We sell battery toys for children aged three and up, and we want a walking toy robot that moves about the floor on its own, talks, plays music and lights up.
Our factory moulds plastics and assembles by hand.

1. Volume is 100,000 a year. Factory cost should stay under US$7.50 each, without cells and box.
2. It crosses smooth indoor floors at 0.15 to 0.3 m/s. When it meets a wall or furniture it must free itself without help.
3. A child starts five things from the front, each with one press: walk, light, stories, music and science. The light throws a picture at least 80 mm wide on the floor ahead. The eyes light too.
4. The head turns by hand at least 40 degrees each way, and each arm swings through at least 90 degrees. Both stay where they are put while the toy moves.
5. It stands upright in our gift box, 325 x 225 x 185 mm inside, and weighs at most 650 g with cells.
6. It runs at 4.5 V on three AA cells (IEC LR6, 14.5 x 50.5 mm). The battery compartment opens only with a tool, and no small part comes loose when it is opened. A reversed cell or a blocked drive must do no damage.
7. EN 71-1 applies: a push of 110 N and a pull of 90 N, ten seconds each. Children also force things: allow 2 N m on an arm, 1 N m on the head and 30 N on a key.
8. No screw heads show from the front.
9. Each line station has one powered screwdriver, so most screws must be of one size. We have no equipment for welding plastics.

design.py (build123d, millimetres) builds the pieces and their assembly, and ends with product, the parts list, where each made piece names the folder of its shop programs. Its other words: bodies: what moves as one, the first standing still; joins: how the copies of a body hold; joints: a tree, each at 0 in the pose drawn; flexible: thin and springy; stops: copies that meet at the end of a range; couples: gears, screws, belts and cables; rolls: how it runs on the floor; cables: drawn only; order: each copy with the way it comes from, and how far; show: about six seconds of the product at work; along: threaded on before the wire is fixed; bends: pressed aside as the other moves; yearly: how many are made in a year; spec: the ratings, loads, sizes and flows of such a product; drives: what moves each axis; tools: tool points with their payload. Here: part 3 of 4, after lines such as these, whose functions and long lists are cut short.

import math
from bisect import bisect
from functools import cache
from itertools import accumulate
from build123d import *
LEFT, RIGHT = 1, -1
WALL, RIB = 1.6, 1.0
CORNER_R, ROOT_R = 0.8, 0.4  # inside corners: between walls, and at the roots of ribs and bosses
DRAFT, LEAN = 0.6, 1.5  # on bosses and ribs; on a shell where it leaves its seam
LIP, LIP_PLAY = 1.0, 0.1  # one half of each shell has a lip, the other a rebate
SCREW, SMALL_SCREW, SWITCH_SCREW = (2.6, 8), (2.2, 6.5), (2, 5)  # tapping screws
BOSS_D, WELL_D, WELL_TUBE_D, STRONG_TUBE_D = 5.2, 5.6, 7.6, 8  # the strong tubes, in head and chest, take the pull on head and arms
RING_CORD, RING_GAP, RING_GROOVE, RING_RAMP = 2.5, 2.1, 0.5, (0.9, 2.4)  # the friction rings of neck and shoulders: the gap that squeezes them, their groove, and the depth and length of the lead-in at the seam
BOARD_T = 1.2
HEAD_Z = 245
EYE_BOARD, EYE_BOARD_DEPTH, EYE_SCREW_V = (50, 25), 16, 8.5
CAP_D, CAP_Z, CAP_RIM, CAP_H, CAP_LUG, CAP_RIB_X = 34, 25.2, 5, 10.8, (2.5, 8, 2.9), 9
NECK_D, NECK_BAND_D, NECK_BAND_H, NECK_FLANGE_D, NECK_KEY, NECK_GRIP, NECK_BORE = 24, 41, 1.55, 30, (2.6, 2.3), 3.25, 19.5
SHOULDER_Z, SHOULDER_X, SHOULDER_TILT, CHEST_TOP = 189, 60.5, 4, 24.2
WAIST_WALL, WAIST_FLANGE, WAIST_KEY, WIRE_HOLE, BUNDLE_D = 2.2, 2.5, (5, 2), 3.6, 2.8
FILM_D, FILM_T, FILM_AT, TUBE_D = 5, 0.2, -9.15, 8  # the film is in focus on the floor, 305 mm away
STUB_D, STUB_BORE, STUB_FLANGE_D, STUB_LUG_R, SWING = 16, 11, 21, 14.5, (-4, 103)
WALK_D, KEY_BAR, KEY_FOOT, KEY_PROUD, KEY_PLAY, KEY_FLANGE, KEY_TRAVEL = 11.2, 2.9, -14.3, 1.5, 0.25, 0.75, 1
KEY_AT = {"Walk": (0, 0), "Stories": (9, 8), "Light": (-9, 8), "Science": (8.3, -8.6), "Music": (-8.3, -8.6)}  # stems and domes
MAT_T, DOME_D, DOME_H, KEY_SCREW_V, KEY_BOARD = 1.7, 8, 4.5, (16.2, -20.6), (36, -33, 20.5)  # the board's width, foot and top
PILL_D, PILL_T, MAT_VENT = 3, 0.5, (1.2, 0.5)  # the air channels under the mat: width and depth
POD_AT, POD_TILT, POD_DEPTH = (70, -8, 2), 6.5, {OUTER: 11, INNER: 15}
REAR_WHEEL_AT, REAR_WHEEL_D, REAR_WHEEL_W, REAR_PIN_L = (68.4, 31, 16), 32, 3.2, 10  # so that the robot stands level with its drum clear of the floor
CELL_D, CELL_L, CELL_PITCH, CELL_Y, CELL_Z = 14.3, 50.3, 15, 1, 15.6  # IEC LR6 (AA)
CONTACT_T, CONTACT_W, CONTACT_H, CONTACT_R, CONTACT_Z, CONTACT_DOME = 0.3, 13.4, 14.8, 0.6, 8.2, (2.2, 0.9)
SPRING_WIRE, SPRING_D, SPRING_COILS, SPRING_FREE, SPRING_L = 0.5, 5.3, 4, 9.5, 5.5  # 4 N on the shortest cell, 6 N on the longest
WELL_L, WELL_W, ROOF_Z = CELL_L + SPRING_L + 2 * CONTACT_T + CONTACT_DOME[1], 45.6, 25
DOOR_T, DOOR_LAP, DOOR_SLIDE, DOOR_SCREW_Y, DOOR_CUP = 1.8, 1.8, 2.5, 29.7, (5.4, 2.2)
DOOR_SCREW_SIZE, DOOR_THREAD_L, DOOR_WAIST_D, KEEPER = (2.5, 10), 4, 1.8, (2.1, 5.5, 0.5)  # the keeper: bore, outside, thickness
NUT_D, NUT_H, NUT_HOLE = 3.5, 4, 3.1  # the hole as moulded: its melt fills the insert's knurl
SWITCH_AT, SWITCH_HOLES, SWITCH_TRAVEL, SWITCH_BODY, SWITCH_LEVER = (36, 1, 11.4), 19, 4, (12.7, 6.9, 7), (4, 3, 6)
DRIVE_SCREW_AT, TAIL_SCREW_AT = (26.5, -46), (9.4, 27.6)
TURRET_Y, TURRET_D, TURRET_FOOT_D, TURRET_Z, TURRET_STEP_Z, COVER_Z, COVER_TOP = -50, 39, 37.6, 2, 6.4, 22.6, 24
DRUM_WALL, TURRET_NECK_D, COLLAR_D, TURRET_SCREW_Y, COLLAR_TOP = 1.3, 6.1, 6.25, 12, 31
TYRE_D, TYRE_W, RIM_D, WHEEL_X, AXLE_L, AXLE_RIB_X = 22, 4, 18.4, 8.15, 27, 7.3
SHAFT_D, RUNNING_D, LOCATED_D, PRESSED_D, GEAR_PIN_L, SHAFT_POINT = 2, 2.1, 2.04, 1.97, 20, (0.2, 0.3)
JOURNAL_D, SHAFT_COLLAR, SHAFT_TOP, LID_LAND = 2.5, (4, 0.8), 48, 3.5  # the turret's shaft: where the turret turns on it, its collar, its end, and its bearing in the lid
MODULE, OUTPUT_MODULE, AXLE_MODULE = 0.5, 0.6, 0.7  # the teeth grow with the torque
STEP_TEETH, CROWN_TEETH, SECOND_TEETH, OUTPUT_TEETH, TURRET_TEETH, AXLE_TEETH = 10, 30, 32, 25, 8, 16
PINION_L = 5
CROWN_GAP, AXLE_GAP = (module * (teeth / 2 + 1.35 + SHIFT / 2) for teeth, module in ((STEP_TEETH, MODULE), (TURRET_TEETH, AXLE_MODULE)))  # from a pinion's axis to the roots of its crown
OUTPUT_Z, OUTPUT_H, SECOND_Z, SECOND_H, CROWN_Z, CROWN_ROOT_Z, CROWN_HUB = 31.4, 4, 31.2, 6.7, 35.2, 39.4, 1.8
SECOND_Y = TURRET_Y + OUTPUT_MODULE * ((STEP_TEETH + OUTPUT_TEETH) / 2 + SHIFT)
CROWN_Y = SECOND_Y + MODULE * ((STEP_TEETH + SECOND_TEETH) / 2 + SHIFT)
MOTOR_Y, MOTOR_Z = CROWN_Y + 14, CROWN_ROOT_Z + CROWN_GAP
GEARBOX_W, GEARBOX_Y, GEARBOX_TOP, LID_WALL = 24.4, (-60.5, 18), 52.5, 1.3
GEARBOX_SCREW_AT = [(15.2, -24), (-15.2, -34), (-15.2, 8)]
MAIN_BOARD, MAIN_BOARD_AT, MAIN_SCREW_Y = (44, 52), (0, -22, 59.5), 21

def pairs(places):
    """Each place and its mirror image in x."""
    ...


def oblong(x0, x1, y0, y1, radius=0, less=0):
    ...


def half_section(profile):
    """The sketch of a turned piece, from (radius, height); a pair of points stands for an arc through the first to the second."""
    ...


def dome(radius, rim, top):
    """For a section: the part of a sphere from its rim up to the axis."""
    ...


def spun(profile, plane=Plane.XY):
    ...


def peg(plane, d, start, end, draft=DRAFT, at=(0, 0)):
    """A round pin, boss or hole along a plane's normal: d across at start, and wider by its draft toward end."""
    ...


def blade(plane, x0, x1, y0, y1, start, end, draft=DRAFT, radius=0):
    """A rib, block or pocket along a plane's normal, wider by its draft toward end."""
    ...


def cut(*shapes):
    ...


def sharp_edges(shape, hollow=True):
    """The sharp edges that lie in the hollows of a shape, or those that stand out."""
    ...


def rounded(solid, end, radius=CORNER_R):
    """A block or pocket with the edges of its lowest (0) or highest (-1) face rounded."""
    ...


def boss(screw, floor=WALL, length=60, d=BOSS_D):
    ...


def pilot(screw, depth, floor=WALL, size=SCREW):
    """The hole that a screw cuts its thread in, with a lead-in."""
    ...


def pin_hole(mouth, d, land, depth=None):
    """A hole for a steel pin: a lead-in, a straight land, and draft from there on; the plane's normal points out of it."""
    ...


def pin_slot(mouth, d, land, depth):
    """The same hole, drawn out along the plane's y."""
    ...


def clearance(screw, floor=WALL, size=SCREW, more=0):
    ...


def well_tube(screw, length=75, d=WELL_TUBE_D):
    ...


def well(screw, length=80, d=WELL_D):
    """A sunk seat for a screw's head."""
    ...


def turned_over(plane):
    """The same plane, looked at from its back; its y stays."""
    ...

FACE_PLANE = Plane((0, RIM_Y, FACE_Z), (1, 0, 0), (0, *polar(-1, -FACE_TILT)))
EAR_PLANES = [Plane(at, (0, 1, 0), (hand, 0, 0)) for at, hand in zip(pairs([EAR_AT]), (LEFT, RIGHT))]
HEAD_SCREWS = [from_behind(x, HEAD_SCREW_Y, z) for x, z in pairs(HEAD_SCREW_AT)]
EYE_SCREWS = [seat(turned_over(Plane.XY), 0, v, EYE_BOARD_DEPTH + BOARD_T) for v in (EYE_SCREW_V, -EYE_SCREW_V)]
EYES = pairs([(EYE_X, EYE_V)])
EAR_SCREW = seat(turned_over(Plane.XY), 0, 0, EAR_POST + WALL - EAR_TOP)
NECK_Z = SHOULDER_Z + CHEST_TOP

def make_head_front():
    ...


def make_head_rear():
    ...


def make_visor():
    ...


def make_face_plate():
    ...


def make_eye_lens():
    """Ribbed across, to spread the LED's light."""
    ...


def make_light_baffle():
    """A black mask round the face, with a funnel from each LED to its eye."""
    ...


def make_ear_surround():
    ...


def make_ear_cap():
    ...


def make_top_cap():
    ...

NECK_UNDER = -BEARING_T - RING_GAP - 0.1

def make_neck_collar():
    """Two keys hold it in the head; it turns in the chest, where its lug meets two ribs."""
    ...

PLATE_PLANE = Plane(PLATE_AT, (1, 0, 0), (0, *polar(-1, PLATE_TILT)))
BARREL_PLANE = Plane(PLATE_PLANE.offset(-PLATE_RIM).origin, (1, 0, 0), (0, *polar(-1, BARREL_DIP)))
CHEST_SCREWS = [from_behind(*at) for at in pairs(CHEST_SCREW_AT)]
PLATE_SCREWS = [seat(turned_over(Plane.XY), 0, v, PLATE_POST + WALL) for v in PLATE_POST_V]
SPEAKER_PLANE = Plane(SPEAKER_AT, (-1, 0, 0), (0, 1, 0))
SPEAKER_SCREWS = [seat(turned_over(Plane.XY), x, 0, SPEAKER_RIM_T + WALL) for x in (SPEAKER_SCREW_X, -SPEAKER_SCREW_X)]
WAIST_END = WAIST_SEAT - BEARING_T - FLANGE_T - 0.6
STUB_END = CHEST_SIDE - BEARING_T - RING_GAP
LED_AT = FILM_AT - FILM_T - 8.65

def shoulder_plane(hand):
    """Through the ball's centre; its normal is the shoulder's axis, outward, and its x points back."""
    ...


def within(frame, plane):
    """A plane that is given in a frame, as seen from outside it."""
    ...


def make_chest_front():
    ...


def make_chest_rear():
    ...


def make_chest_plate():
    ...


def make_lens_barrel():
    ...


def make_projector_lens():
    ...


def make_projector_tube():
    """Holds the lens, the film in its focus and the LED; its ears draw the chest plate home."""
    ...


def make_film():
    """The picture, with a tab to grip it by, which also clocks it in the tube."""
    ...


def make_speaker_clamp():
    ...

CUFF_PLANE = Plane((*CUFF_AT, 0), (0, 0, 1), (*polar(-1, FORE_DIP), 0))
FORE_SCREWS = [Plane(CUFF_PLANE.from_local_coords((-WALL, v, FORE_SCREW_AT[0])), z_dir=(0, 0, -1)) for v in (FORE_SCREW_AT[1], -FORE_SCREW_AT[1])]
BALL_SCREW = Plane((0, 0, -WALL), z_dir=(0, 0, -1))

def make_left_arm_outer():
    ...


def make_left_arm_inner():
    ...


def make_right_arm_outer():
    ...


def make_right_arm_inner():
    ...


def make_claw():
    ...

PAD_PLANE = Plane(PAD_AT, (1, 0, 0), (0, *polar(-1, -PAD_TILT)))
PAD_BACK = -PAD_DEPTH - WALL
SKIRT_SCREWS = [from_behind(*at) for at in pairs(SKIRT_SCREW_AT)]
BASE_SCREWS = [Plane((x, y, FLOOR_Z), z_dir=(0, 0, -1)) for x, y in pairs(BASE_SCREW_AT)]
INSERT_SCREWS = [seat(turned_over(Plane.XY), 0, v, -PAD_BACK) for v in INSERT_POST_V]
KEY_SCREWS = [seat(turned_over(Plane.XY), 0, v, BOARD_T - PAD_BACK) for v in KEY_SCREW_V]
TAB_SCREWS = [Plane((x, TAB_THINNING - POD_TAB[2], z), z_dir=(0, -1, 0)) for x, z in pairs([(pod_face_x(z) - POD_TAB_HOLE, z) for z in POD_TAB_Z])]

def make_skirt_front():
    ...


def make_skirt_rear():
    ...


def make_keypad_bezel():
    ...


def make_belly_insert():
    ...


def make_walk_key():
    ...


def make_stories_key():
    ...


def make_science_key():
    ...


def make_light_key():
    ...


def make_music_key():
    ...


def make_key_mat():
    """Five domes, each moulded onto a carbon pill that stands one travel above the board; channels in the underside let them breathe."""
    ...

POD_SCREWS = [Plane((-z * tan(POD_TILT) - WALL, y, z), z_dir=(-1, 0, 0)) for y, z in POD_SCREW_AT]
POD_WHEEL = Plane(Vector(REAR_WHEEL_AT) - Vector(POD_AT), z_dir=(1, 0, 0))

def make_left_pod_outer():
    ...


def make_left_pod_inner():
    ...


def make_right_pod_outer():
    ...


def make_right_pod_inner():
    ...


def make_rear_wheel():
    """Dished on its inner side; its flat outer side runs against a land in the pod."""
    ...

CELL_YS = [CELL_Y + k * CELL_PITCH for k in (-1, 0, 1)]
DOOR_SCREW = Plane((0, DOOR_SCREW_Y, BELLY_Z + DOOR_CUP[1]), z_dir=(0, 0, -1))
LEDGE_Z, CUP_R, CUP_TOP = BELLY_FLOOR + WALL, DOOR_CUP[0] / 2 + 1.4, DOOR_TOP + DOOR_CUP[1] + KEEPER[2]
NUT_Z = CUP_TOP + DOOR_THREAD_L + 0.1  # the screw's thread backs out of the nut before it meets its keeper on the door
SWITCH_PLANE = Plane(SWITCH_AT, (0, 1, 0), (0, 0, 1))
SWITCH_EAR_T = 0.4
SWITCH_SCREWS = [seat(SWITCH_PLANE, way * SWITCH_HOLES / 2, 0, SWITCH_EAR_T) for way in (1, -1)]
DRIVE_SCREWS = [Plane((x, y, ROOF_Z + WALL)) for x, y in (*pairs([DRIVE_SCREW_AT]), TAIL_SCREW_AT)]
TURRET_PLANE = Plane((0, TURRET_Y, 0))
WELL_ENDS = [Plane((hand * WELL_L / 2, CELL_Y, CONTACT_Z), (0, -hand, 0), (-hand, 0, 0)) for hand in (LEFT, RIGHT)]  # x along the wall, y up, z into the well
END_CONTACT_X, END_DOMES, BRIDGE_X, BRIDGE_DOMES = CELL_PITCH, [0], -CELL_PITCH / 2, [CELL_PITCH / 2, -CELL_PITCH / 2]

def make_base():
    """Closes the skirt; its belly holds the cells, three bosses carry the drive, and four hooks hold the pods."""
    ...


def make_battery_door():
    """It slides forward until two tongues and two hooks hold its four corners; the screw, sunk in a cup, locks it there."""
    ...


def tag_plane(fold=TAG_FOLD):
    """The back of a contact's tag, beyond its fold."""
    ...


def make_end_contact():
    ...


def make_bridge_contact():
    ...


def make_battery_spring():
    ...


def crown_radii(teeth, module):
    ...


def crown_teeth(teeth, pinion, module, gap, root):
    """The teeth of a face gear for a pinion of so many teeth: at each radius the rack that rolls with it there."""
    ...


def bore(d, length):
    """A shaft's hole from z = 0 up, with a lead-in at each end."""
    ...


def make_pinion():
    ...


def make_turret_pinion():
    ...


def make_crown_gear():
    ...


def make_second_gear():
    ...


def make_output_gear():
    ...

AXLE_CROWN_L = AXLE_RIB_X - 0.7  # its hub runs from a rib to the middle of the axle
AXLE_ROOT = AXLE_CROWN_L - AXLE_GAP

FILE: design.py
def make_axle_crown():
    rim, back = crown_radii(AXLE_TEETH, AXLE_MODULE)[2] + 0.15, AXLE_ROOT - WALL
    with BuildPart() as crown:
        revolve(half_section([(0, 0), (2.2, 0), (2.3, back), (rim, back), (rim, AXLE_ROOT), (2.3, AXLE_ROOT), (2.2, AXLE_CROWN_L), (0, AXLE_CROWN_L)]), Axis.Z)
        add(crown_teeth(AXLE_TEETH, TURRET_TEETH, AXLE_MODULE, AXLE_GAP, AXLE_ROOT))
        cut(bore(PRESSED_D, AXLE_CROWN_L))
    return crown.part


# ================================================================ turret; origin on the floor
AXLE_Z = TYRE_D / 2
AXLE_PLANE = Plane((0, 0, AXLE_Z), (0, 1, 0), (1, 0, 0))
TURRET_SCREWS = [Plane((0, y, AXLE_Z + 0.4), z_dir=(0, 0, -1)) for y in (TURRET_SCREW_Y, -TURRET_SCREW_Y)]
SHAFT_Z = AXLE_Z + 3.2
SHAFT_L, GEAR_SEAT = SHAFT_TOP - SHAFT_Z, OUTPUT_Z - SHAFT_Z
WHEEL_L, TYRE_AT = AXLE_L / 2 - WHEEL_X, 1.2


def axle_ribs(root):
    return [blade(Plane.XY, x - 0.55, x + 0.55, -3.5, 3.5, AXLE_Z, root) for x in (AXLE_RIB_X, -AXLE_RIB_X)]


def drum_body(wall=0):
    foot, r, low = TURRET_FOOT_D / 2 - wall, TURRET_D / 2 - wall, TURRET_Z + wall
    round_r = max(1.8 - wall, 0.4)
    return spun([(0, low), (foot - round_r - 0.1, low), ((foot - 0.1 - 0.3 * round_r, low + 0.3 * round_r), (foot - 0.1, low + round_r)), (foot, TURRET_STEP_Z + wall), (r - 0.1, TURRET_STEP_Z + wall + 0.2), (r + 0.1, COVER_Z), (0, COVER_Z)])


def make_turret_drum():
    with BuildPart() as drum:
        add(drum_body())
        cut(drum_body(DRUM_WALL))
        add([*axle_ribs(TURRET_Z + 1), *(well_tube(screw, screw.origin.Z - TURRET_Z - 1) for screw in TURRET_SCREWS)])
        cut(peg(AXLE_PLANE, RUNNING_D, -10, 10, 0), *(well(screw, 12) for screw in TURRET_SCREWS))
        with BuildSketch(Plane.XY.offset(TURRET_Z)):
            with Locations(*pairs([(WHEEL_X + TYRE_AT + TYRE_W / 2 - 0.3, 0)])):
                RectangleRounded(TYRE_W + 1.8, 0.8 * TYRE_D, 1)
        extrude(amount=DRUM_WALL, mode=Mode.SUBTRACT)
    return drum.part


def make_turret_cover():
    """Its neck runs in the foot of the tray's collar, and its long bore on the shaft, whose top the lid holds: two bearings 20 apart keep the turret upright."""
    r, lip_r, neck = TURRET_D / 2 + 0.1, TURRET_D / 2 - DRUM_WALL - 0.05, TURRET_NECK_D / 2
    foot, top = SHAFT_Z + PINION_L + SHAFT_COLLAR[1] + 0.2, OUTPUT_Z - 0.2
    with BuildPart() as cover:
        revolve(half_section([(0, foot), (2.7, foot), (2.8, COVER_Z), (lip_r - 1.1, COVER_Z), (lip_r - 1.05, COVER_Z - LIP), (lip_r - 0.1, COVER_Z - LIP), (lip_r, COVER_Z), (r, COVER_Z), (r, COVER_TOP),
                         (neck, COVER_TOP), (neck, ROOF_Z + 2), (neck - 0.1, top - 0.4), (neck - 0.4, top), (0, top)]), Axis.Z)
        cut(Pos(0, 0, foot) * bore(JOURNAL_D + RUNNING_D - SHAFT_D, top - foot))
        add([*axle_ribs(COVER_Z + 0.5), *(boss(screw, length=COVER_Z - screw.origin.Z - 1) for screw in TURRET_SCREWS)])
        cut(peg(AXLE_PLANE, RUNNING_D, -10, 10, 0), *(pilot(screw, 8) for screw in TURRET_SCREWS))
    return cover.part


def make_drive_wheel():
    r, web = RIM_D / 2, 1.3
    with BuildPart() as wheel:
        revolve(half_section([(0, 0), (2.4, 0), (2.5, 0.2), (r + 0.7, 0.2), (r + 0.7, TYRE_AT), (r, TYRE_AT), (r - 0.05, WHEEL_L - 0.3), (r - 0.3, WHEEL_L), (r - 1.3, WHEEL_L), (r - 1.4, 0.2 + web), (2.4, 0.2 + web), (2.3, WHEEL_L), (0, WHEEL_L)]), Axis.Z)
        cut(bore(PRESSED_D, WHEEL_L))
    return wheel.part


def make_tyre():
    """Its bore is smaller than the rim that it is stretched over."""
    r, inside = TYRE_D / 2, RIM_D / 2 - 0.35
    with BuildPart() as tyre:
        revolve(half_section([(inside, 0), (r - 0.5, 0), ((r, TYRE_W / 2), (r - 0.5, TYRE_W)), (inside, TYRE_W)]), Axis.Z)
    return tyre.part


def wire_profile(length):
    r, (less, long) = SHAFT_D / 2, SHAFT_POINT
    return [(0, 0), (r - less, 0), (r, long), (r, length - long), (r - less, length), (0, length)]


def wire_shaft(length):
    with BuildPart() as shaft:
        revolve(half_section(wire_profile(length)), Axis.Z)
    return shaft.part


def make_drive_axle():
    return wire_shaft(AXLE_L)  # knurled under the crown and both wheels


def turret_shaft_profile():
    r, journal, (less, long), (collar, thick) = SHAFT_D / 2, JOURNAL_D / 2, SHAFT_POINT, SHAFT_COLLAR
    return [(0, 0), (r - less, 0), (r, long), (r, PINION_L), (collar / 2, PINION_L), (collar / 2, PINION_L + thick), (journal, PINION_L + thick),
            (journal, GEAR_SEAT - 0.1), (r, GEAR_SEAT + long), (r, SHAFT_L - long), (r - less, SHAFT_L), (0, SHAFT_L)]


def make_turret_shaft():
    """Knurled under the pinion and the output gear, which are pressed up to its shoulders; the turret hangs on its collar."""
    with BuildPart() as shaft:
        revolve(half_section(turret_shaft_profile()), Axis.Z)
    return shaft.part


# ================================================================ gearbox
MOTOR_PLANE = Plane((0, MOTOR_Y, MOTOR_Z), (1, 0, 0), (0, -1, 0))
GEARBOX_SCREWS = [Plane((x, y, MOTOR_Z + 0.8 + WALL)) for x, y in GEARBOX_SCREW_AT]
MAIN_SCREWS = [Plane((0, MAIN_BOARD_AT[1] + y, MAIN_BOARD_AT[2] + BOARD_T)) for y in (MAIN_SCREW_Y, -MAIN_SCREW_Y)]
GEAR_PIN_Z, MOTOR_TAG_X = ROOF_Z + 1.2, 6.6
GEAR_SEATS = [(SECOND_Y, SECOND_Z - 0.1), (CROWN_Y, CROWN_Z - 0.1)]


def gearbox_block(less, start, end, draft):
    return blade(Plane.XY, less - GEARBOX_W / 2, GEARBOX_W / 2 - less, GEARBOX_Y[0] + less, GEARBOX_Y[1] - less, start, end, draft, 3 - less)


def motor_cradle(root):
    """Ribs for a 130 motor: two hold its can by the flats, one at each end holds a bearing boss."""
    inside = GEARBOX_W / 2 - 0.8
    spans = [(inside, MOTOR_Y - 1.35), (inside, MOTOR_Y + 4), (inside, MOTOR_Y + 15), (MOTOR_TAG_X - 1.4, MOTOR_Y + DC_MOTOR_BODY + 0.2)]
    return [blade(Plane.XY, -half, half, y, y + 1.15, MOTOR_Z, root) for half, y in spans]


def motor_room():
    can = peg(MOTOR_PLANE, DC_MOTOR_D + 0.1, -2, -19, 0) & blade(MOTOR_PLANE, -20, 20, -DC_MOTOR_FLATS / 2 - 0.05, DC_MOTOR_FLATS / 2 + 0.05, 0, -30, 0)
    wires = [peg(MOTOR_PLANE, 2, -29, -36, 0, (x, 0)) for x in (MOTOR_TAG_X, -MOTOR_TAG_X)]
    return [can, peg(MOTOR_PLANE, DC_MOTOR_BOSS + 0.1, 3, -28, 0), *wires]

def make_gearbox_tray():
    floor = ROOF_Z + WALL
    with BuildPart() as tray:
        add(gearbox_block(0, MOTOR_Z, ROOF_Z, DRAFT))
        with BuildSketch(Plane.XY.offset(ROOF_Z)):
            with Locations((0, DRIVE_SCREW_AT[1])):
                SlotCenterToCenter(2 * DRIVE_SCREW_AT[0], 11)
            SlotCenterPoint((TAIL_SCREW_AT[0] - 2.5, GEARBOX_Y[1] + 3), TAIL_SCREW_AT, 8)
        extrude(amount=WALL)
        for y in (DRIVE_SCREW_AT[1] - 4.1, DRIVE_SCREW_AT[1] + 4.1):  # the arms' ribs
            add(blade(Plane.XY, -DRIVE_SCREW_AT[0], DRIVE_SCREW_AT[0], y - 0.65, y + 0.65, floor + 6, floor - 0.5, radius=0.5))
        for screw in GEARBOX_SCREWS:
            x, y, _ = screw.origin
            add([boss(screw, length=MOTOR_Z + 0.8 - ROOF_Z), blade(Plane.XY, x / 2, x, y - 1.7, y + 1.7, MOTOR_Z - 1, ROOF_Z)])
        fillet(sharp_edges(tray.part).filter_by_position(Axis.Z, ROOF_Z, MOTOR_Z - 2), ROOT_R)
        cut(rounded(gearbox_block(1.35, MOTOR_Z, floor, -DRAFT), 0))
        add([*motor_cradle(floor - 0.5), peg(TURRET_PLANE, TURRET_NECK_D + 3.4, COLLAR_TOP, floor - 0.5), blade(Plane.XY, -1, 1, TURRET_Y, SECOND_Y, COLLAR_TOP - 0.5, floor - 0.5)])
        add([peg(Plane.XY, 4.4, top, floor - 0.5, at=(0, y)) for y, top in GEAR_SEATS])
        fillet(sharp_edges(tray.part).filter_by_position(Axis.Z, ROOF_Z, MOTOR_Z - 2), ROOT_R)
        cut(*(pin_hole(Plane((0, y, top)), PRESSED_D, top - GEAR_PIN_Z) for y, top in GEAR_SEATS))
        cut(*motor_room(), spun([(0, ROOF_Z), (COLLAR_D / 2 + 0.3, ROOF_Z), (COLLAR_D / 2, ROOF_Z + 0.3), (COLLAR_D / 2, ROOF_Z + 2), (COLLAR_D / 2 + 0.1, COLLAR_TOP), (0, COLLAR_TOP)], TURRET_PLANE))
        cut(*(pilot(screw, screw.origin.Z - WALL - floor) for screw in GEARBOX_SCREWS), *(clearance(screw) for screw in DRIVE_SCREWS))
    return tray.part


def make_gearbox_lid():
    ceiling, stop, pin_end = GEARBOX_TOP - LID_WALL, CROWN_ROOT_Z + CROWN_HUB + 0.2, GEAR_PIN_Z + GEAR_PIN_L + 0.2
    second, crown, shaft = (Plane((0, y, mouth), (1, 0, 0), (0, 0, -1)) for y, mouth in ((SECOND_Y, stop), (CROWN_Y, stop), (TURRET_Y, SHAFT_TOP - LID_LAND)))
    with BuildPart() as lid:
        add(rounded(gearbox_block(0, MOTOR_Z, GEARBOX_TOP, -1), -1, CORNER_R + LID_WALL))
        with BuildSketch(Plane.XY.offset(MOTOR_Z)):
            for x, y in GEARBOX_SCREW_AT:
                SlotCenterPoint((x * 0.85, y), (x, y), BOSS_D + 2.4)
        extrude(amount=0.8 + WALL)
        for screw in MAIN_SCREWS:  # the main board stands on two bosses with ribs
            y = screw.origin.Y
            add([boss(screw, BOARD_T, MAIN_BOARD_AT[2] - ceiling - 1), blade(Plane.XY, -9, 9, y - RIB / 2, y + RIB / 2, MAIN_BOARD_AT[2], ceiling + 1, radius=0.4)])
        cut(rounded(gearbox_block(LID_WALL, MOTOR_Z, ceiling, -1), -1))
        add([*motor_cradle(ceiling + 0.5), *(peg(mouth, 4.4, 0, mouth.origin.Z - ceiling - 0.5) for mouth in (second, crown, shaft))])
        fillet(sharp_edges(lid.part), ROOT_R)
        add(blade(Plane.XY, -1.2, 1.2, SECOND_Y - 2.6, SECOND_Y - 1.3, SECOND_Z + SECOND_H + 0.2, ceiling + 0.5))  # holds the second gear down
        # A round seat and a slot along the line of the pins locate the lid and shut both pins in; the third hole is the shaft's upper bearing.
        cut(pin_hole(second, LOCATED_D, LID_LAND, pin_end - stop), pin_slot(crown, LOCATED_D, LID_LAND, pin_end - stop), pin_hole(shaft, RUNNING_D, LID_LAND, ceiling - shaft.origin.Z))
        cut(*(pilot(screw, 7.4, BOARD_T) for screw in MAIN_SCREWS))
        cut(*motor_room(), *(clearance(screw) for screw in GEARBOX_SCREWS), *(peg(screw, BOSS_D + 0.2, -WALL, -3, 0) for screw in GEARBOX_SCREWS))
    return lid.part


SOCKET_PITCH, SOCKET_HOLE, LED_PITCH, LED_HOLE = 2, 0.75, 2.54, 0.9  # JST PH; 5 mm LED
MAIN_SOCKETS = {"battery": (2, (14, 22)), "motor": (3, (-14, 22)), "loom": (7, (12.5, -15)), "keys": (6, (-12.5, -15))}  # ways, place; no two are alike, so that no plug fits another's socket
MOTOR_PINS, LOOM_PINS = (1, 3), {"eyes": (1, 2), "lamp": (3, 4), "speaker": (6, 7)}  # plus and minus
EYE_SOCKET, KEY_SOCKET = (0, 0), (0, -27.8)


def socket_pins(ways, at=(0, 0)):
    return [(at[0] + (k - (ways - 1) / 2) * SOCKET_PITCH, at[1]) for k in range(ways)]


def led_pins(at=(0, 0)):
    return [(at[0] + way * LED_PITCH / 2, at[1]) for way in (-1, 1)]


# outline as x0, x1, y0, y1, corner radius; screw holes and their size
MAIN_OUTLINE, MAIN_HOLES = (-MAIN_BOARD[0] / 2, MAIN_BOARD[0] / 2, -MAIN_BOARD[1] / 2, MAIN_BOARD[1] / 2, 2), ([(0, MAIN_SCREW_Y), (0, -MAIN_SCREW_Y)], 2.9)
EYE_OUTLINE, EYE_HOLES = (-EYE_BOARD[0] / 2, EYE_BOARD[0] / 2, -EYE_BOARD[1] / 2, EYE_BOARD[1] / 2, 6), ([(0, EYE_SCREW_V), (0, -EYE_SCREW_V)], 2.9)
KEY_OUTLINE, KEY_HOLES = (-KEY_BOARD[0] / 2, KEY_BOARD[0] / 2, *KEY_BOARD[1:], 6), ([(0, v) for v in KEY_SCREW_V], 2.5)


def bare_board(edges, *holes):
    with BuildPart() as board:
        with BuildSketch():
            add(Face(oblong(*edges)))
            for places, d in holes:
                with Locations(*places):
                    Circle(d / 2, mode=Mode.SUBTRACT)
        extrude(amount=BOARD_T, dir=(0, 0, 1))
    return board.part


def make_main_board():
    return bare_board(MAIN_OUTLINE, MAIN_HOLES, ([pin for socket in MAIN_SOCKETS.values() for pin in socket_pins(*socket)], SOCKET_HOLE))


def make_eye_board():
    return bare_board(EYE_OUTLINE, EYE_HOLES, (socket_pins(2, EYE_SOCKET), SOCKET_HOLE), ([pin for at in EYES for pin in led_pins(at)], LED_HOLE))


def make_key_board():
    return bare_board(KEY_OUTLINE, KEY_HOLES, (socket_pins(6, KEY_SOCKET), SOCKET_HOLE))


# ================================================================ bought pieces, to their catalogue sizes
ON_FLOOR, UNDER_FLOOR = (Align.CENTER, Align.CENTER, Align.MIN), (Align.CENTER, Align.CENTER, Align.MAX)
DC_MOTOR_D, DC_MOTOR_FLATS, DC_MOTOR_BODY, DC_MOTOR_CAP, DC_MOTOR_TABS, DC_MOTOR_SHAFT_L, DC_MOTOR_BOSS, DC_MOTOR_BOSS_H = 20.1, 15.1, 25, 5, 3, 9, 6.1, 1.6
SPEAKER_D, SPEAKER_H, SPEAKER_RIM, SPEAKER_RIM_H, SPEAKER_TRAY, SPEAKER_FLOOR, SPEAKER_CUP, SPEAKER_VENT = 36, 5.5, 2.4, 0.7, 3, 29, 16, 3
SPEAKER_PADS = [(way * SPEAKER_CUP * 0.1, -(SPEAKER_FLOOR + SPEAKER_CUP) / 4, -SPEAKER_TRAY - 1.1) for way in (-1, 1)]
SWITCH_TAGS, SWITCH_TAG_TOP, PLUG_TOP = (-4.7, 0, 4.7), SWITCH_BODY[2] + 3.5, 8
TIE_HEAD, TIE_STRAP = (5, 4.7, 3.6), (2.5, 1)


def pan_screw(d, length, head_d, head_h, point):
    with BuildPart() as screw:
        revolve(half_section([(0, -length), (point[0], -length), (d / 2, point[1] - length), (d / 2, 0), (head_d / 2, 0), (head_d / 2, 0.55 * head_h), (head_d / 3, head_h), (0, head_h)]), Axis.Z)
        with BuildSketch(Plane.XY.offset(head_h)):
            Rectangle(d, d / 4)
            Rectangle(d / 4, d)
        extrude(amount=-0.55 * head_h, mode=Mode.SUBTRACT)
    return screw.part


def tapping_screw(d, length):
    return pan_screw(d, length, 1.9 * d, 0.83 * d, (0.1 * d, 0.8 * d))


def make_screw():
    return tapping_screw(*SCREW)


def make_small_screw():
    return tapping_screw(*SMALL_SCREW)


def make_switch_screw():
    return tapping_screw(*SWITCH_SCREW)


def make_door_screw():
    """Captive: waisted under its head."""
    d, length = DOOR_SCREW_SIZE
    with BuildPart() as screw:
        add(pan_screw(d, length, 5, 2.1, (0.95, 0.3)))
        cut(spun([(DOOR_WAIST_D / 2, 0), (d, 0), (d, DOOR_THREAD_L - length), (DOOR_WAIST_D / 2, DOOR_THREAD_L - length)]))
    return screw.part


def make_screw_keeper():
    inside, outside, thick = KEEPER
    with BuildPart() as keeper:
        revolve(half_section([(inside / 2, 0), (outside / 2, 0), (outside / 2, thick), (inside / 2, thick)]), Axis.Z)
    return keeper.part


def make_door_nut():
    """A knurled brass insert."""
    with BuildPart() as nut:
        Cylinder(NUT_D / 2, NUT_H, align=UNDER_FLOOR)
        Cylinder(DOOR_SCREW_SIZE[0] / 2, NUT_H, align=UNDER_FLOOR, mode=Mode.SUBTRACT)
    return nut.part


def make_cable_tie():
    r, (long, wide, high), (strap, thick) = BUNDLE_D / 2, TIE_HEAD, TIE_STRAP
    with BuildPart() as tie:
        with Locations((-r - thick / 2, -r - high / 2)):
            Box(long, high, wide)
        with BuildSketch():
            Circle(r + thick)
            Rectangle(r + thick, r + thick, align=Align.MAX)
            Circle(r, mode=Mode.SUBTRACT)
            Rectangle(r, r, align=Align.MAX, mode=Mode.SUBTRACT)
        extrude(amount=strap / 2, both=True)
    return tie.part


def make_gear_pin():
    return wire_shaft(GEAR_PIN_L)


def make_wheel_pin():
    return wire_shaft(REAR_PIN_L)


def make_thrust_washer():
    with BuildPart() as washer:
        revolve(half_section([(3.2, 0), (6, 0), (6, ROOF_Z - COVER_TOP), (3.2, ROOF_Z - COVER_TOP)]), Axis.Z)
    return washer.part


def o_ring(inside):
    with BuildPart() as ring:
        Torus((inside + RING_CORD) / 2, RING_CORD / 2)
    return ring.part


def make_neck_ring():
    return o_ring(NECK_D - 2 * RING_GROOVE)


def make_shoulder_ring():
    return o_ring(STUB_D - 2 * RING_GROOVE)


def make_carbon_pill():
    with BuildPart() as pill:
        Cylinder(PILL_D / 2, PILL_T, align=ON_FLOOR)
    return pill.part


def make_cell():
    r, can = CELL_D / 2, CELL_L - 1.2
    with BuildPart() as cell:
        revolve(half_section([(0, 0), (r - 0.4, 0), (r, 0.5), (r, can - 0.5), (r - 0.4, can), (2.55, can), (2.55, CELL_L), (0, CELL_L)]), Axis.Z)
    return cell.part


def make_led():
    with BuildPart() as led:
        revolve(half_section([(0, 0), (2.9, 0), (2.9, 1), (2.5, 1), (2.5, 6.1), dome(2.5, 6.1, 8.6)]), Axis.Z)
        with Locations(*led_pins()):
            Box(0.5, 0.5, 4, align=UNDER_FLOOR)
    return led.part


def motor_outline(less, top):
    with BuildSketch(Plane.XY.offset(top)) as can:
        Circle((DC_MOTOR_D - less) / 2)
        Rectangle(DC_MOTOR_D + 1, DC_MOTOR_FLATS - less, mode=Mode.INTERSECT)
    return can.sketch


def make_motor():
    with BuildPart() as motor:
        extrude(motor_outline(0, 0), DC_MOTOR_CAP - DC_MOTOR_BODY)
        fillet(motor.faces().sort_by(Axis.Z)[-1].edges(), 0.9)
        extrude(motor_outline(1, DC_MOTOR_CAP - DC_MOTOR_BODY), -DC_MOTOR_CAP)
        Cylinder(DC_MOTOR_BOSS / 2, DC_MOTOR_BOSS_H, align=ON_FLOOR)
        Cylinder(SHAFT_D / 2 + 0.02, 2 * DC_MOTOR_BOSS_H + 2, mode=Mode.SUBTRACT)
        with Locations((0, 0, -DC_MOTOR_BODY)):
            Cylinder(DC_MOTOR_BOSS / 2, DC_MOTOR_TABS / 2, align=UNDER_FLOOR)
        with Locations(*pairs([(MOTOR_TAG_X, 0, -DC_MOTOR_BODY)])):
            Box(0.4, 2, DC_MOTOR_TABS, align=UNDER_FLOOR)
    return motor.part


def make_motor_shaft():
    with BuildPart() as shaft:
        with Locations((0, 0, DC_MOTOR_SHAFT_L)):
            Cylinder(SHAFT_D / 2, DC_MOTOR_SHAFT_L + DC_MOTOR_BOSS_H + 0.9, align=UNDER_FLOOR)
        chamfer(shaft.edges().group_by(Axis.Z)[-1], 0.2)
    return shaft.part


def make_motor_capacitor():
    with BuildPart() as capacitor:
        Cylinder(2.2, 2)
        Box(2 * MOTOR_TAG_X - 0.4, 0.5, 0.5)
    return capacitor.part


def make_speaker_basket():
    a, b, g = SPEAKER_D / 2 - SPEAKER_RIM - 0.8, SPEAKER_FLOOR / 2, -SPEAKER_RIM_H
    with BuildPart() as basket:
        revolve(half_section([(0, -SPEAKER_TRAY), (b, -SPEAKER_TRAY), (a, g), (SPEAKER_D / 2, g), (SPEAKER_D / 2, g - 0.5), (a + 0.5, g - 0.5), (b + 0.4, -SPEAKER_TRAY - 0.5), (0, -SPEAKER_TRAY - 0.5)]), Axis.Z)
        with PolarLocations((SPEAKER_CUP + SPEAKER_FLOOR) / 4, 6):
            Cylinder(SPEAKER_VENT / 2, 20, mode=Mode.SUBTRACT)
        with Locations((0, 0, -SPEAKER_H)):
            Cylinder(SPEAKER_CUP / 2, SPEAKER_H - SPEAKER_TRAY, align=ON_FLOOR)
    return basket.part


def make_speaker_cone():
    a, g, c, low = SPEAKER_D / 2 - SPEAKER_RIM, -SPEAKER_RIM_H, SPEAKER_CUP * 0.36, 0.6 - SPEAKER_TRAY
    line = [(a - 0.02, g), (a - 0.8, g), (a - 2, g + 0.25), (a - 3.3, g), (c, low), (c / 2, low + 0.19 * c), (0, low + 0.25 * c)]
    with BuildPart() as cone:
        revolve(half_section([*line, *((r, z + 0.25) for r, z in reversed(line))]), Axis.Z)
    return cone.part


def make_speaker_gasket():
    with BuildPart() as gasket:
        Cylinder(SPEAKER_D / 2, SPEAKER_RIM_H, align=UNDER_FLOOR)
        Cylinder(SPEAKER_D / 2 - SPEAKER_RIM, SPEAKER_RIM_H, align=UNDER_FLOOR, mode=Mode.SUBTRACT)
    return gasket.part


def make_speaker_terminals():
    with BuildPart() as terminals:
        with Locations((0, SPEAKER_PADS[0][1], -SPEAKER_TRAY - 0.5)):
            Box(SPEAKER_CUP * 0.38, (SPEAKER_FLOOR - SPEAKER_CUP) / 2 - 0.6, 0.6, align=UNDER_FLOOR)
        with Locations(*SPEAKER_PADS):
            Cylinder(1.28, 0.2, align=UNDER_FLOOR)
    return terminals.part


def make_switch_body():
    with BuildPart() as switch:  # two ears, three solder tags
        Box(SWITCH_HOLES + 4.5, SWITCH_BODY[1], SWITCH_EAR_T, align=ON_FLOOR)
        Box(*SWITCH_BODY, align=ON_FLOOR)
        Box(SWITCH_LEVER[0] + SWITCH_TRAVEL + 0.1, SWITCH_LEVER[1] + 0.2, 1.5, align=ON_FLOOR, mode=Mode.SUBTRACT)
        with Locations(*[(x, 0, 5) for x in SWITCH_TAGS]):
            Box(0.7, 2, SWITCH_TAG_TOP - 5, align=ON_FLOOR)
        with Locations(*pairs([(SWITCH_HOLES / 2, 0)])):
            Cylinder(1.15, 3, mode=Mode.SUBTRACT)
    return switch.part


def make_switch_lever():
    with BuildPart() as lever:
        with Locations((-SWITCH_TRAVEL / 2, 0, 1.45)):
            Box(*SWITCH_LEVER[:2], SWITCH_LEVER[2] + 1.45, align=UNDER_FLOOR)
    return lever.part


def socket(ways):
    long = SOCKET_PITCH * ways + 1.9
    with BuildPart() as header:
        with Locations((0, -0.55, 0)):
            Box(long, 4.5, 6, align=ON_FLOOR)
        with Locations((0, -0.55, 1.5)):
            Box(long - 1, 3.5, 5, align=ON_FLOOR, mode=Mode.SUBTRACT)
        with Locations((0, 1.5, 2.5)):
            Box(1.2, 1, 4, align=ON_FLOOR, mode=Mode.SUBTRACT)  # the key's slot
        with Locations(*socket_pins(ways)):
            Box(0.5, 0.5, 3.4, align=UNDER_FLOOR)
    return header.part


def plug(ways):
    long = SOCKET_PITCH * ways + 1.8
    with BuildPart() as housing:
        with Locations((0, -0.55, 1.5)):
            Box(long - 0.95, 3.45, 4.5, align=ON_FLOOR)
        with Locations((0, -0.55, 6)):
            Box(long, 4.5, PLUG_TOP - 6, align=ON_FLOOR)
        with Locations((0, 1.3, 2.7)):
            Box(1.1, 0.8, 3.3, align=ON_FLOOR)  # the key
    return housing.part


def make_two_way_socket():
    return socket(2)


def make_two_way_plug():
    return plug(2)


def make_three_way_socket():
    return socket(3)


def make_three_way_plug():
    return plug(3)


def make_seven_way_socket():
    return socket(7)


def make_seven_way_plug():
    return plug(7)


def make_six_way_socket():
    return socket(6)


def make_six_way_plug():
    return plug(6)


# ================================================================ where the pieces lie in the product
def other_hand(plane):
    """The mirror image of a round piece's place."""
    (x, y, z), (a, b, c) = plane.origin, plane.z_dir
    return Plane((-x, y, z), z_dir=(-a, b, c))


def handed(frame, planes):
    left = [within(frame, plane) for plane in planes]
    return [*left, *map(other_hand, left)]


def moved(frame, x=0, y=0, z=0, turn=0):
    return Plane(frame.location * Location((x, y, z), turn))


HEAD, CHEST = Plane((0, 0, HEAD_Z)), Plane((0, 0, SHOULDER_Z))
FACING, PLATE, BARREL, SPEAKER = within(HEAD, FACE_PLANE), *(within(CHEST, plane) for plane in (PLATE_PLANE, BARREL_PLANE, SPEAKER_PLANE))
EARS = [within(HEAD, plane) for plane in EAR_PLANES]
SHOULDERS = [within(CHEST, shoulder_plane(hand)) for hand in (LEFT, RIGHT)]
ARMS = [SHOULDERS[0], Plane(SHOULDERS[1].origin, SHOULDERS[1].x_dir, -SHOULDERS[1].z_dir)]
CLAWS = [within(arm, CUFF_PLANE) for arm in ARMS]
PODS = [Plane(at) for at in pairs([POD_AT])]
REAR_AXLES = handed(PODS[0], [POD_WHEEL])
AXLE = within(TURRET_PLANE, AXLE_PLANE)
HUBS = handed(AXLE, [Plane.XY.offset(WHEEL_X)])
CELLS = [Plane((way * (CONTACT_T + SPRING_L - WELL_L / 2), y, CELL_Z), z_dir=(way, 0, 0)) for y, way in zip(CELL_YS, (1, -1, 1))]
END_CONTACTS = [moved(end, END_CONTACT_X) for end in WELL_ENDS]
LAMP, WAIST_FLOOR = BARREL.offset(LED_AT), CHEST.offset(WAIST_END + WALL)
MAIN, EYE_PCB, KEY_PCB = Plane(MAIN_BOARD_AT), FACING.offset(-EYE_BOARD_DEPTH - BOARD_T), PAD_PLANE.offset(PAD_BACK - BOARD_T)
SOCKETS = {**{name: moved(MAIN, *at, BOARD_T) for name, (_, at) in MAIN_SOCKETS.items()}, "eye board": -moved(EYE_PCB, *EYE_SOCKET), "key board": -moved(KEY_PCB, *KEY_SOCKET)}
WAYS = {**{name: ways for name, (ways, _) in MAIN_SOCKETS.items()}, "eye board": 2, "key board": 6}
TWO_WAY, SIX_WAY = ([name for name in WAYS if WAYS[name] == ways] for ways in (2, 6))
SEATS = {"Head screw": [within(HEAD, screw) for screw in HEAD_SCREWS], "Eye screw": [within(FACING, screw) for screw in EYE_SCREWS], "Ear screw": [within(ear, EAR_SCREW) for ear in EARS],
         "Chest screw": [within(CHEST, screw) for screw in CHEST_SCREWS], "Plate screw": [within(PLATE, screw) for screw in PLATE_SCREWS], "Speaker screw": [within(SPEAKER, screw) for screw in SPEAKER_SCREWS],
         "Arm screw": handed(ARMS[0], [BALL_SCREW, *FORE_SCREWS]), "Skirt screw": SKIRT_SCREWS, "Insert screw": [within(PAD_PLANE, screw) for screw in INSERT_SCREWS],
         "Pod screw": handed(PODS[0], POD_SCREWS), "Tab screw": TAB_SCREWS, "Base screw": BASE_SCREWS, "Drive screw": DRIVE_SCREWS, "Gearbox screw": GEARBOX_SCREWS,
         "Board screw": MAIN_SCREWS, "Turret screw": [within(TURRET_PLANE, screw) for screw in TURRET_SCREWS]}

if __name__ == "__main__":
    screw, small_screw, switch_screw, led, carbon_pill = make_screw(), make_small_screw(), make_switch_screw(), make_led(), make_carbon_pill()
    eye_lens, ear_surround, ear_cap, claw, shoulder_ring = make_eye_lens(), make_ear_surround(), make_ear_cap(), make_claw(), make_shoulder_ring()
    rear_wheel, wheel_pin, drive_wheel, tyre, gear_pin = make_rear_wheel(), make_wheel_pin(), make_drive_wheel(), make_tyre(), make_gear_pin()
    cell, end_contact, bridge_contact, battery_spring = make_cell(), make_end_contact(), make_bridge_contact(), make_battery_spring()
    two_way_socket, two_way_plug, six_way_socket, six_way_plug = make_two_way_socket(), make_two_way_plug(), make_six_way_socket(), make_six_way_plug()
    assembly = Compound(children=[
        Location() * make_skirt_rear(),  # Skirt rear-1
        Location() * make_skirt_front(),  # Skirt front-1
        PAD_PLANE.location * make_keypad_bezel(),  # Keypad bezel-1
        PAD_PLANE.location * make_belly_insert(),  # Belly insert-1
        PAD_PLANE.location * make_walk_key(),  # Walk key-1
        PAD_PLANE.location * make_stories_key(),  # Stories key-1
        PAD_PLANE.location * make_light_key(),  # Light key-1
        PAD_PLANE.location * make_science_key(),  # Science key-1
        PAD_PLANE.location * make_music_key(),  # Music key-1
        PAD_PLANE.offset(PAD_BACK).location * make_key_mat(),  # Key mat-1
        *[moved(PAD_PLANE, *at, PAD_BACK + KEY_TRAVEL).location * carbon_pill for at in KEY_AT.values()],  # Carbon pill
        KEY_PCB.location * make_key_board(),  # Key board-1
        PODS[0].location * make_left_pod_outer(),  # Left pod outer-1
        PODS[0].location * make_left_pod_inner(),  # Left pod inner-1
        PODS[1].location * make_right_pod_outer(),  # Right pod outer-1
        PODS[1].location * make_right_pod_inner(),  # Right pod inner-1
        *[axle.location * rear_wheel for axle in REAR_AXLES],  # Rear wheel
        *[axle.offset(-REAR_PIN_L / 2).location * wheel_pin for axle in REAR_AXLES],  # Wheel pin
        CHEST.location * make_chest_front(),  # Chest front-1
        CHEST.location * make_chest_rear(),  # Chest rear-1
        PLATE.location * make_chest_plate(),  # Chest plate-1
        BARREL.location * make_lens_barrel(),  # Lens barrel-1
        BARREL.location * make_projector_lens(),  # Projector lens-1
        BARREL.location * make_projector_tube(),  # Projector tube-1
        BARREL.offset(FILM_AT - FILM_T).location * make_film(),  # Film-1
        LAMP.location * led,  # Projector LED-1
        SPEAKER.location * make_speaker_basket(),  # Speaker basket-1
        SPEAKER.location * make_speaker_cone(),  # Speaker cone-1
        SPEAKER.location * make_speaker_gasket(),  # Speaker gasket-1
        SPEAKER.location * make_speaker_terminals(),  # Speaker terminals-1
        SPEAKER.location * make_speaker_clamp(),  # Speaker clamp-1
        moved(WAIST_FLOOR, z=TIE_HEAD[1] / 2 + 0.07, turn=-45).location * make_cable_tie(),  # Cable tie-1
        ARMS[0].location * make_left_arm_outer(),  # Left arm outer-1
        ARMS[0].location * make_left_arm_inner(),  # Left arm inner-1
        ARMS[1].location * make_right_arm_outer(),  # Right arm outer-1
        ARMS[1].location * make_right_arm_inner(),  # Right arm inner-1
        *[cuff.location * claw for cuff in CLAWS],  # Claw
        *[shoulder.offset(STUB_END + RING_GAP / 2).location * shoulder_ring for shoulder in SHOULDERS],  # Shoulder ring
        Location((0, 0, NECK_Z)) * make_neck_collar(),  # Neck collar-1
        Location((0, 0, NECK_Z + NECK_UNDER + RING_GAP / 2)) * make_neck_ring(),  # Neck ring-1
        HEAD.location * make_head_front(),  # Head front-1
        HEAD.location * make_head_rear(),  # Head rear-1
        HEAD.offset(CAP_Z).location * make_top_cap(),  # Top cap-1
        *[ear.location * ear_surround for ear in EARS],  # Ear surround
        *[ear.location * ear_cap for ear in EARS],  # Ear cap
        FACING.location * make_visor(),  # Visor-1
        FACING.location * make_face_plate(),  # Face plate-1
        FACING.location * make_light_baffle(),  # Light baffle-1
        *[moved(FACING, *at).location * eye_lens for at in EYES],  # Eye lens
        EYE_PCB.location * make_eye_board(),  # Eye board-1
        *[moved(EYE_PCB, *at, BOARD_T).location * led for at in EYES],  # Eye LED
        Location() * make_base(),  # Base-1
        Location() * make_battery_door(),  # Battery door-1
        DOOR_SCREW.location * make_door_screw(),  # Door screw-1
        Location((0, DOOR_SCREW_Y, CUP_TOP - KEEPER[2])) * make_screw_keeper(),  # Screw keeper-1
        Location((0, DOOR_SCREW_Y, NUT_Z + NUT_H)) * make_door_nut(),  # Door nut-1
        *[place.location * end_contact for place in END_CONTACTS],  # End contact
        *[moved(end, BRIDGE_X).location * bridge_contact for end in WELL_ENDS],  # Bridge contact
        *[place.offset(-SPRING_L).location * battery_spring for place in CELLS],  # Battery spring
        *[place.location * cell for place in CELLS],  # Cell
        SWITCH_PLANE.location * make_switch_body(),  # Switch body-1
        SWITCH_PLANE.location * make_switch_lever(),  # Switch lever-1
        Location() * make_gearbox_tray(),  # Gearbox tray-1
        Location() * make_gearbox_lid(),  # Gearbox lid-1
        MOTOR_PLANE.location * make_motor(),  # Motor-1
        MOTOR_PLANE.location * make_motor_shaft(),  # Motor shaft-1
        MOTOR_PLANE.offset(0.4 - DC_MOTOR_BODY - DC_MOTOR_TABS).location * make_motor_capacitor(),  # Motor capacitor-1
        moved(MOTOR_PLANE, z=DC_MOTOR_SHAFT_L - PINION_L - 0.2, turn=90).location * make_pinion(),  # Pinion-1
        Location((0, CROWN_Y, CROWN_Z)) * make_crown_gear(),  # Crown gear-1
        Location((0, SECOND_Y, SECOND_Z)) * make_second_gear(),  # Second gear-1
        *[Location((0, y, GEAR_PIN_Z)) * gear_pin for y in (CROWN_Y, SECOND_Y)],  # Gear pin
        moved(TURRET_PLANE, z=OUTPUT_Z, turn=90).location * make_output_gear(),  # Output gear-1
        TURRET_PLANE.offset(SHAFT_Z).location * make_turret_shaft(),  # Turret shaft-1
        moved(TURRET_PLANE, z=SHAFT_Z, turn=180 / TURRET_TEETH).location * make_turret_pinion(),  # Turret pinion-1
        TURRET_PLANE.offset(COVER_TOP).location * make_thrust_washer(),  # Thrust washer-1
        TURRET_PLANE.location * make_turret_cover(),  # Turret cover-1
        TURRET_PLANE.location * make_turret_drum(),  # Turret drum-1
        AXLE.offset(-AXLE_L / 2).location * make_drive_axle(),  # Drive axle-1
        turned_over(AXLE.offset(AXLE_CROWN_L)).location * make_axle_crown(),  # Axle crown-1
        *[hub.location * drive_wheel for hub in HUBS],  # Drive wheel
        *[hub.offset(TYRE_AT).location * tyre for hub in HUBS],  # Tyre
        MAIN.location * make_main_board(),  # Main board-1
        *[SOCKETS[name].location * two_way_socket for name in TWO_WAY],  # Two-way socket
        *[SOCKETS[name].location * two_way_plug for name in TWO_WAY],  # Two-way plug
        *[SOCKETS[name].location * six_way_socket for name in SIX_WAY],  # Six-way socket
        *[SOCKETS[name].location * six_way_plug for name in SIX_WAY],  # Six-way plug
        SOCKETS["motor"].location * make_three_way_socket(),  # Three-way socket-1
        SOCKETS["motor"].location * make_three_way_plug(),  # Three-way plug-1
        SOCKETS["loom"].location * make_seven_way_socket(),  # Seven-way socket-1
        SOCKETS["loom"].location * make_seven_way_plug(),  # Seven-way plug-1
        *[place.location * screw for place in SEATS["Head screw"]],  # Head screw
        *[place.location * screw for place in SEATS["Eye screw"]],  # Eye screw
        *[place.location * screw for place in SEATS["Ear screw"]],  # Ear screw
        *[place.location * screw for place in SEATS["Chest screw"]],  # Chest screw
        *[place.location * screw for place in SEATS["Plate screw"]],  # Plate screw
        *[place.location * screw for place in SEATS["Speaker screw"]],  # Speaker screw
        *[place.location * screw for place in SEATS["Arm screw"]],  # Arm screw
        *[place.location * screw for place in SEATS["Skirt screw"]],  # Skirt screw
        *[place.location * screw for place in SEATS["Insert screw"]],  # Insert screw
        *[place.location * screw for place in SEATS["Pod screw"]],  # Pod screw
        *[place.location * screw for place in SEATS["Tab screw"]],  # Tab screw
        *[place.location * screw for place in SEATS["Base screw"]],  # Base screw

        *[place.location * screw for place in SEATS["Drive screw"]],  # Drive screw
        *[place.location * screw for place in SEATS["Gearbox screw"]],  # Gearbox screw
        *[place.location * screw for place in SEATS["Board screw"]],  # Board screw
        *[place.location * screw for place in SEATS["Turret screw"]],  # Turret screw
        *[within(PAD_PLANE, place).location * small_screw for place in KEY_SCREWS],  # Key screw
        *[place.location * switch_screw for place in SWITCH_SCREWS],  # Switch screw
    ])


# ================================================================ the product
def xyz(vector):
    return [round(value, 4) + 0 for value in vector]


def copies(name, count, first=1):
    return [f"{name}-{k}" for k in range(first, first + count)]


def made(names, material, finish, **more):
    return {name: {"folder": name.lower().replace(" ", "_"), "material": material, "finish": finish, **more} for name in names}


def hinge(name, on, moves, plane, **more):
    return {"name": name, "type": "hinge", "on": on, "moves": moves, "at": xyz(plane.origin), "axis": xyz(plane.z_dir), **more}


def slide(*where, **more):
    return {**hinge(*where, **more), "type": "slide"}


def put(names, way=None, travel=40, **more):
    """A step of the order; way: a direction."""
    step = {"put": [names] if isinstance(names, str) else names, **more}
    return step if way is None else {**step, "from": xyz(way.z_dir if isinstance(way, Plane) else way), "travel": travel}


def group(name, first, *steps):
    return {"group": name, "steps": [put(first), *steps]}


def screws(name, count=None, first=1, travel=60):
    return put(copies(name, count or len(SEATS[name]), first), SEATS[name][first - 1], travel)


def lead(colour, d, start, *points, in_head=0):
    """A wire from one terminal to another, each a plane whose normal points along the wire; its last few points may lie in the head."""
    *between, last = points
    spots = [start.origin, *map(Vector, between), last.origin]
    bodies = ["frame"] * (len(spots) - in_head) + ["head"] * in_head
    ways = [start.z_dir, *(((b - a).normalized() + (c - b).normalized()).normalized() for a, b, c in zip(spots, spots[1:], spots[2:])), -last.z_dir]
    return {"d": d, "finish": f"{colour} plastic", "through": [[body, xyz(spot), xyz(way)] for body, spot, way in zip(bodies, spots, ways)]}


def pin(name, number):
    """Where a wire leaves a plug."""
    return moved(SOCKETS[name], *socket_pins(WAYS[name])[number - 1], PLUG_TOP)


def to_waist(name, k, angle):
    """A wire of the loom, from its plug: 215 long to the waist and folded twice, so that the base can lie beside the skirt while it is plugged; then its place in the bundle that is tied above the waist's floor."""
    start = pin("loom", LOOM_PINS[name][k - 1])
    lane, (x, y) = start.origin.X, polar((BUNDLE_D - SIGNAL_WIRE) / 2 - 0.03, angle)
    fold = [(lane, -35, 78), (lane, -24, 81), (lane, 22, 81), (lane, 29, 88), (lane, 22, 95), (lane, -22, 95), (lane, -29, 102), (lane, -22, 109), (lane * 0.7, 8 + y, 109), (lane * 0.35 + x, 11 + 2 * y, 116)]
    return [start, *fold, *((x, y, WAIST_FLOOR.origin.Z + rise) for rise in (-7, -3, 5, 9))]


UP, DOWN, AFT, FORE = (0, 0, 1), (0, 0, -1), (0, 1, 0), (0, -1, 0)
OUTWARD = [(LEFT, 0, 0), (RIGHT, 0, 0)]
WHITE, SMOKE, BLACK, IVORY = "white plastic", "#45484d plastic", "black plastic", "#f1eee2 plastic"
KEYS = [f"{name} key-1" for name in KEY_AT]
PILLS = copies("Carbon pill", len(KEY_AT))
SPRING_SEATS = ["Bridge contact-2", "Bridge contact-1", "End contact-2"]
SPEAKER_PARTS = ["Speaker basket-1", "Speaker cone-1", "Speaker gasket-1", "Speaker terminals-1"]
MOTOR, LOUDSPEAKER, SWITCH = "small brushed DC motor 130, 6 V, 12500 rpm, knurled shaft", "small loudspeaker 36 x 5.5, 8 ohm, 0.5 W", "panel slide switch SPDT, 12.7 x 6.9, ears 19 apart, silver contacts, 3 A 30 V DC"
CONNECTORS = {"Two": (2, 0.12), "Three": (3, 0.16), "Six": (6, 0.3), "Seven": (7, 0.35)}  # ways, grams
POWER_WIRE, SIGNAL_WIRE = 1.1, 0.9  # 26 and 28 AWG
BATTERY_TAGS = [moved(within(place, tag_plane()), 0, 2.2, CONTACT_T) for place in END_CONTACTS]
SWITCH_ENDS = [moved(SWITCH_PLANE, x, 0, SWITCH_TAG_TOP) for x in SWITCH_TAGS]
MOTOR_TAGS = [turned_over(moved(MOTOR_PLANE, x, 0, -DC_MOTOR_BODY - DC_MOTOR_TABS)) for x in (-MOTOR_TAG_X, MOTOR_TAG_X)]
SPEAKER_ENDS = [turned_over(moved(SPEAKER, x, y, z - 0.2)) for x, y, z in SPEAKER_PADS[::-1]]
LAMP_LEGS = [turned_over(moved(LAMP, *at, -4)) for at in led_pins()]
SIDES = list(zip((1, 2), (-1, 1), ("red", "black")))  # of a pair of wires: pin, side, colour


def arm_steps(k, hand):
    outer, inner, inward = f"{hand} arm outer-1", f"{hand} arm inner-1", -SHOULDERS[k].z_dir
    return group(f"{hand} arm", outer, put(f"Claw-{k + 1}", inward), put(inner, inward, 50), screws("Arm screw", 3, 3 * k + 1), put(f"Shoulder ring-{k + 1}", inward, 15))


def pod_steps(k, hand):
    inward = OUTWARD[1 - k]
    return group(f"{hand} pod", f"{hand} pod outer-1", put(f"Wheel pin-{k + 1}", inward), put(f"Rear wheel-{k + 1}", inward), put(f"{hand} pod inner-1", inward), screws("Pod screw", 3, 3 * k + 1))


def connector(ways, k, way):
    return put([f"{ways}-way socket-{k}", f"{ways}-way plug-{k}"], way, 15)


product = {
    "name": "Cleverbot walking toy robot",
    "yearly": 100000,
    "pieces": {
        **made(["Head front", "Head rear", "Ear cap", "Chest front", "Chest rear", "Left arm outer", "Left arm inner", "Right arm outer", "Right arm inner", "Skirt front", "Skirt rear", "Belly insert",
                *(f"{name} key" for name in KEY_AT), "Left pod outer", "Left pod inner", "Right pod outer", "Right pod inner", "Rear wheel", "Speaker clamp"], "ABS", WHITE),
        **made(["Light baffle", "Projector tube", "Gearbox tray", "Gearbox lid", "Turret drum", "Base", "Battery door"], "ABS", BLACK),
        **made(["Turret cover", "Drive wheel"], "acetal (POM)", BLACK),
        **made(["Face plate"], "ABS", "#7c7d80 plastic"),
        **made(["Neck collar"], "acetal (POM)", "#7c7d80 plastic"),
        **made(["Chest plate"], "ABS", "#505154 plastic"),
        **made(["Keypad bezel"], "ABS", "#8b8d91 paint"),
        **made(["Lens barrel"], "ABS", "silver paint"),
        **made(["Ear surround", "Top cap", "Claw"], "PC", SMOKE),
        **made(["Visor"], "PC", "clear"),
        **made(["Eye lens"], "PC", "#7db4e6 plastic"),
        **made(["Projector lens"], "acrylic", "clear"),
        **made(["Film"], "PET", SMOKE),
        **made(["Key mat"], "silicone", "light grey rubber"),
        **made(["Tyre"], "TPE", "black rubber"),
        **made(["Pinion", "Turret pinion", "Crown gear", "Second gear", "Output gear", "Axle crown"], "acetal (POM)", IVORY),
        **made(["Drive axle", "Turret shaft"], "cold-heading steel C10C", "steel"),
        **made(["End contact", "Bridge contact"], "steel DC01", "nickel", set=True),
        **made(["Battery spring"], "spring steel", "nickel"),
        **made(["Main board", "Key board", "Eye board"], "FR4", "green plastic"),
        **{name: {"bought": "TAPPING {}x{}".format(*SCREW)} for name in SEATS},
        "Key screw": {"bought": "TAPPING {}x{}".format(*SMALL_SCREW)},
        "Switch screw": {"bought": "TAPPING {}x{}".format(*SWITCH_SCREW)},
        "Door screw": {"bought": "captive pan head screw M{} x {}, cross recess, waisted".format(*DOOR_SCREW_SIZE), "material": "steel", "finish": "nickel", "grams": 0.45,
                       "threads": [{"male": True, "d": DOOR_SCREW_SIZE[0], "pitch": 0.45, "from": [0, 0, DOOR_THREAD_L - DOOR_SCREW_SIZE[1]], "to": [0, 0, -DOOR_SCREW_SIZE[1]]}]},
        "Screw keeper": {"bought": "nylon retaining washer for M2.5, {} x {} x {}".format(*KEEPER), "material": "PA6", "finish": IVORY, "grams": 0.01, "flexible": True},
        "Door nut": {"bought": f"INSERT M{DOOR_SCREW_SIZE[0]}x{NUT_H}"},
        "Cable tie": {"bought": "miniature nylon tie, 2.5 wide, closed round six wires", "material": "PA6", "finish": IVORY, "grams": 0.1},
        "Gear pin": {"bought": f"ISO2338 {SHAFT_D}x{GEAR_PIN_L}"},
        "Wheel pin": {"bought": f"ISO2338 {SHAFT_D}x{REAR_PIN_L}"},
        "Thrust washer": {"bought": "plastic washer M6, 6.4 x 12 x 1, thin, nylon", "material": "PA6", "finish": IVORY, "grams": 0.1},
        # Both rings are of 50 Shore. Dry, a shoulder's holds 0.07 N m at the least, against the arm's 0.02; the neck's is greased.
        "Neck ring": {"bought": f"ORING {NECK_D - 2 * RING_GROOVE:g}x{RING_CORD}", "material": "silicone"},
        "Shoulder ring": {"bought": f"ORING {STUB_D - 2 * RING_GROOVE:g}x{RING_CORD}", "material": "silicone"},
        "Carbon pill": {"bought": f"conductive carbon pill for keypads, {PILL_D} x {PILL_T}, under 100 ohm", "material": "silicone", "finish": "black rubber", "grams": 0.004},
        "Cell": {"bought": "CELL AA"},
        "Eye LED": {"bought": "LED 5", "finish": "#7db4e6 plastic"},
        "Projector LED": {"bought": "LED 5", "finish": "clear"},
        "Motor": {"bought": MOTOR, "material": "steel", "finish": "zinc steel", "grams": 16.6},
        "Motor shaft": {"bought": MOTOR, "material": "steel", "finish": "steel", "grams": 0.27},
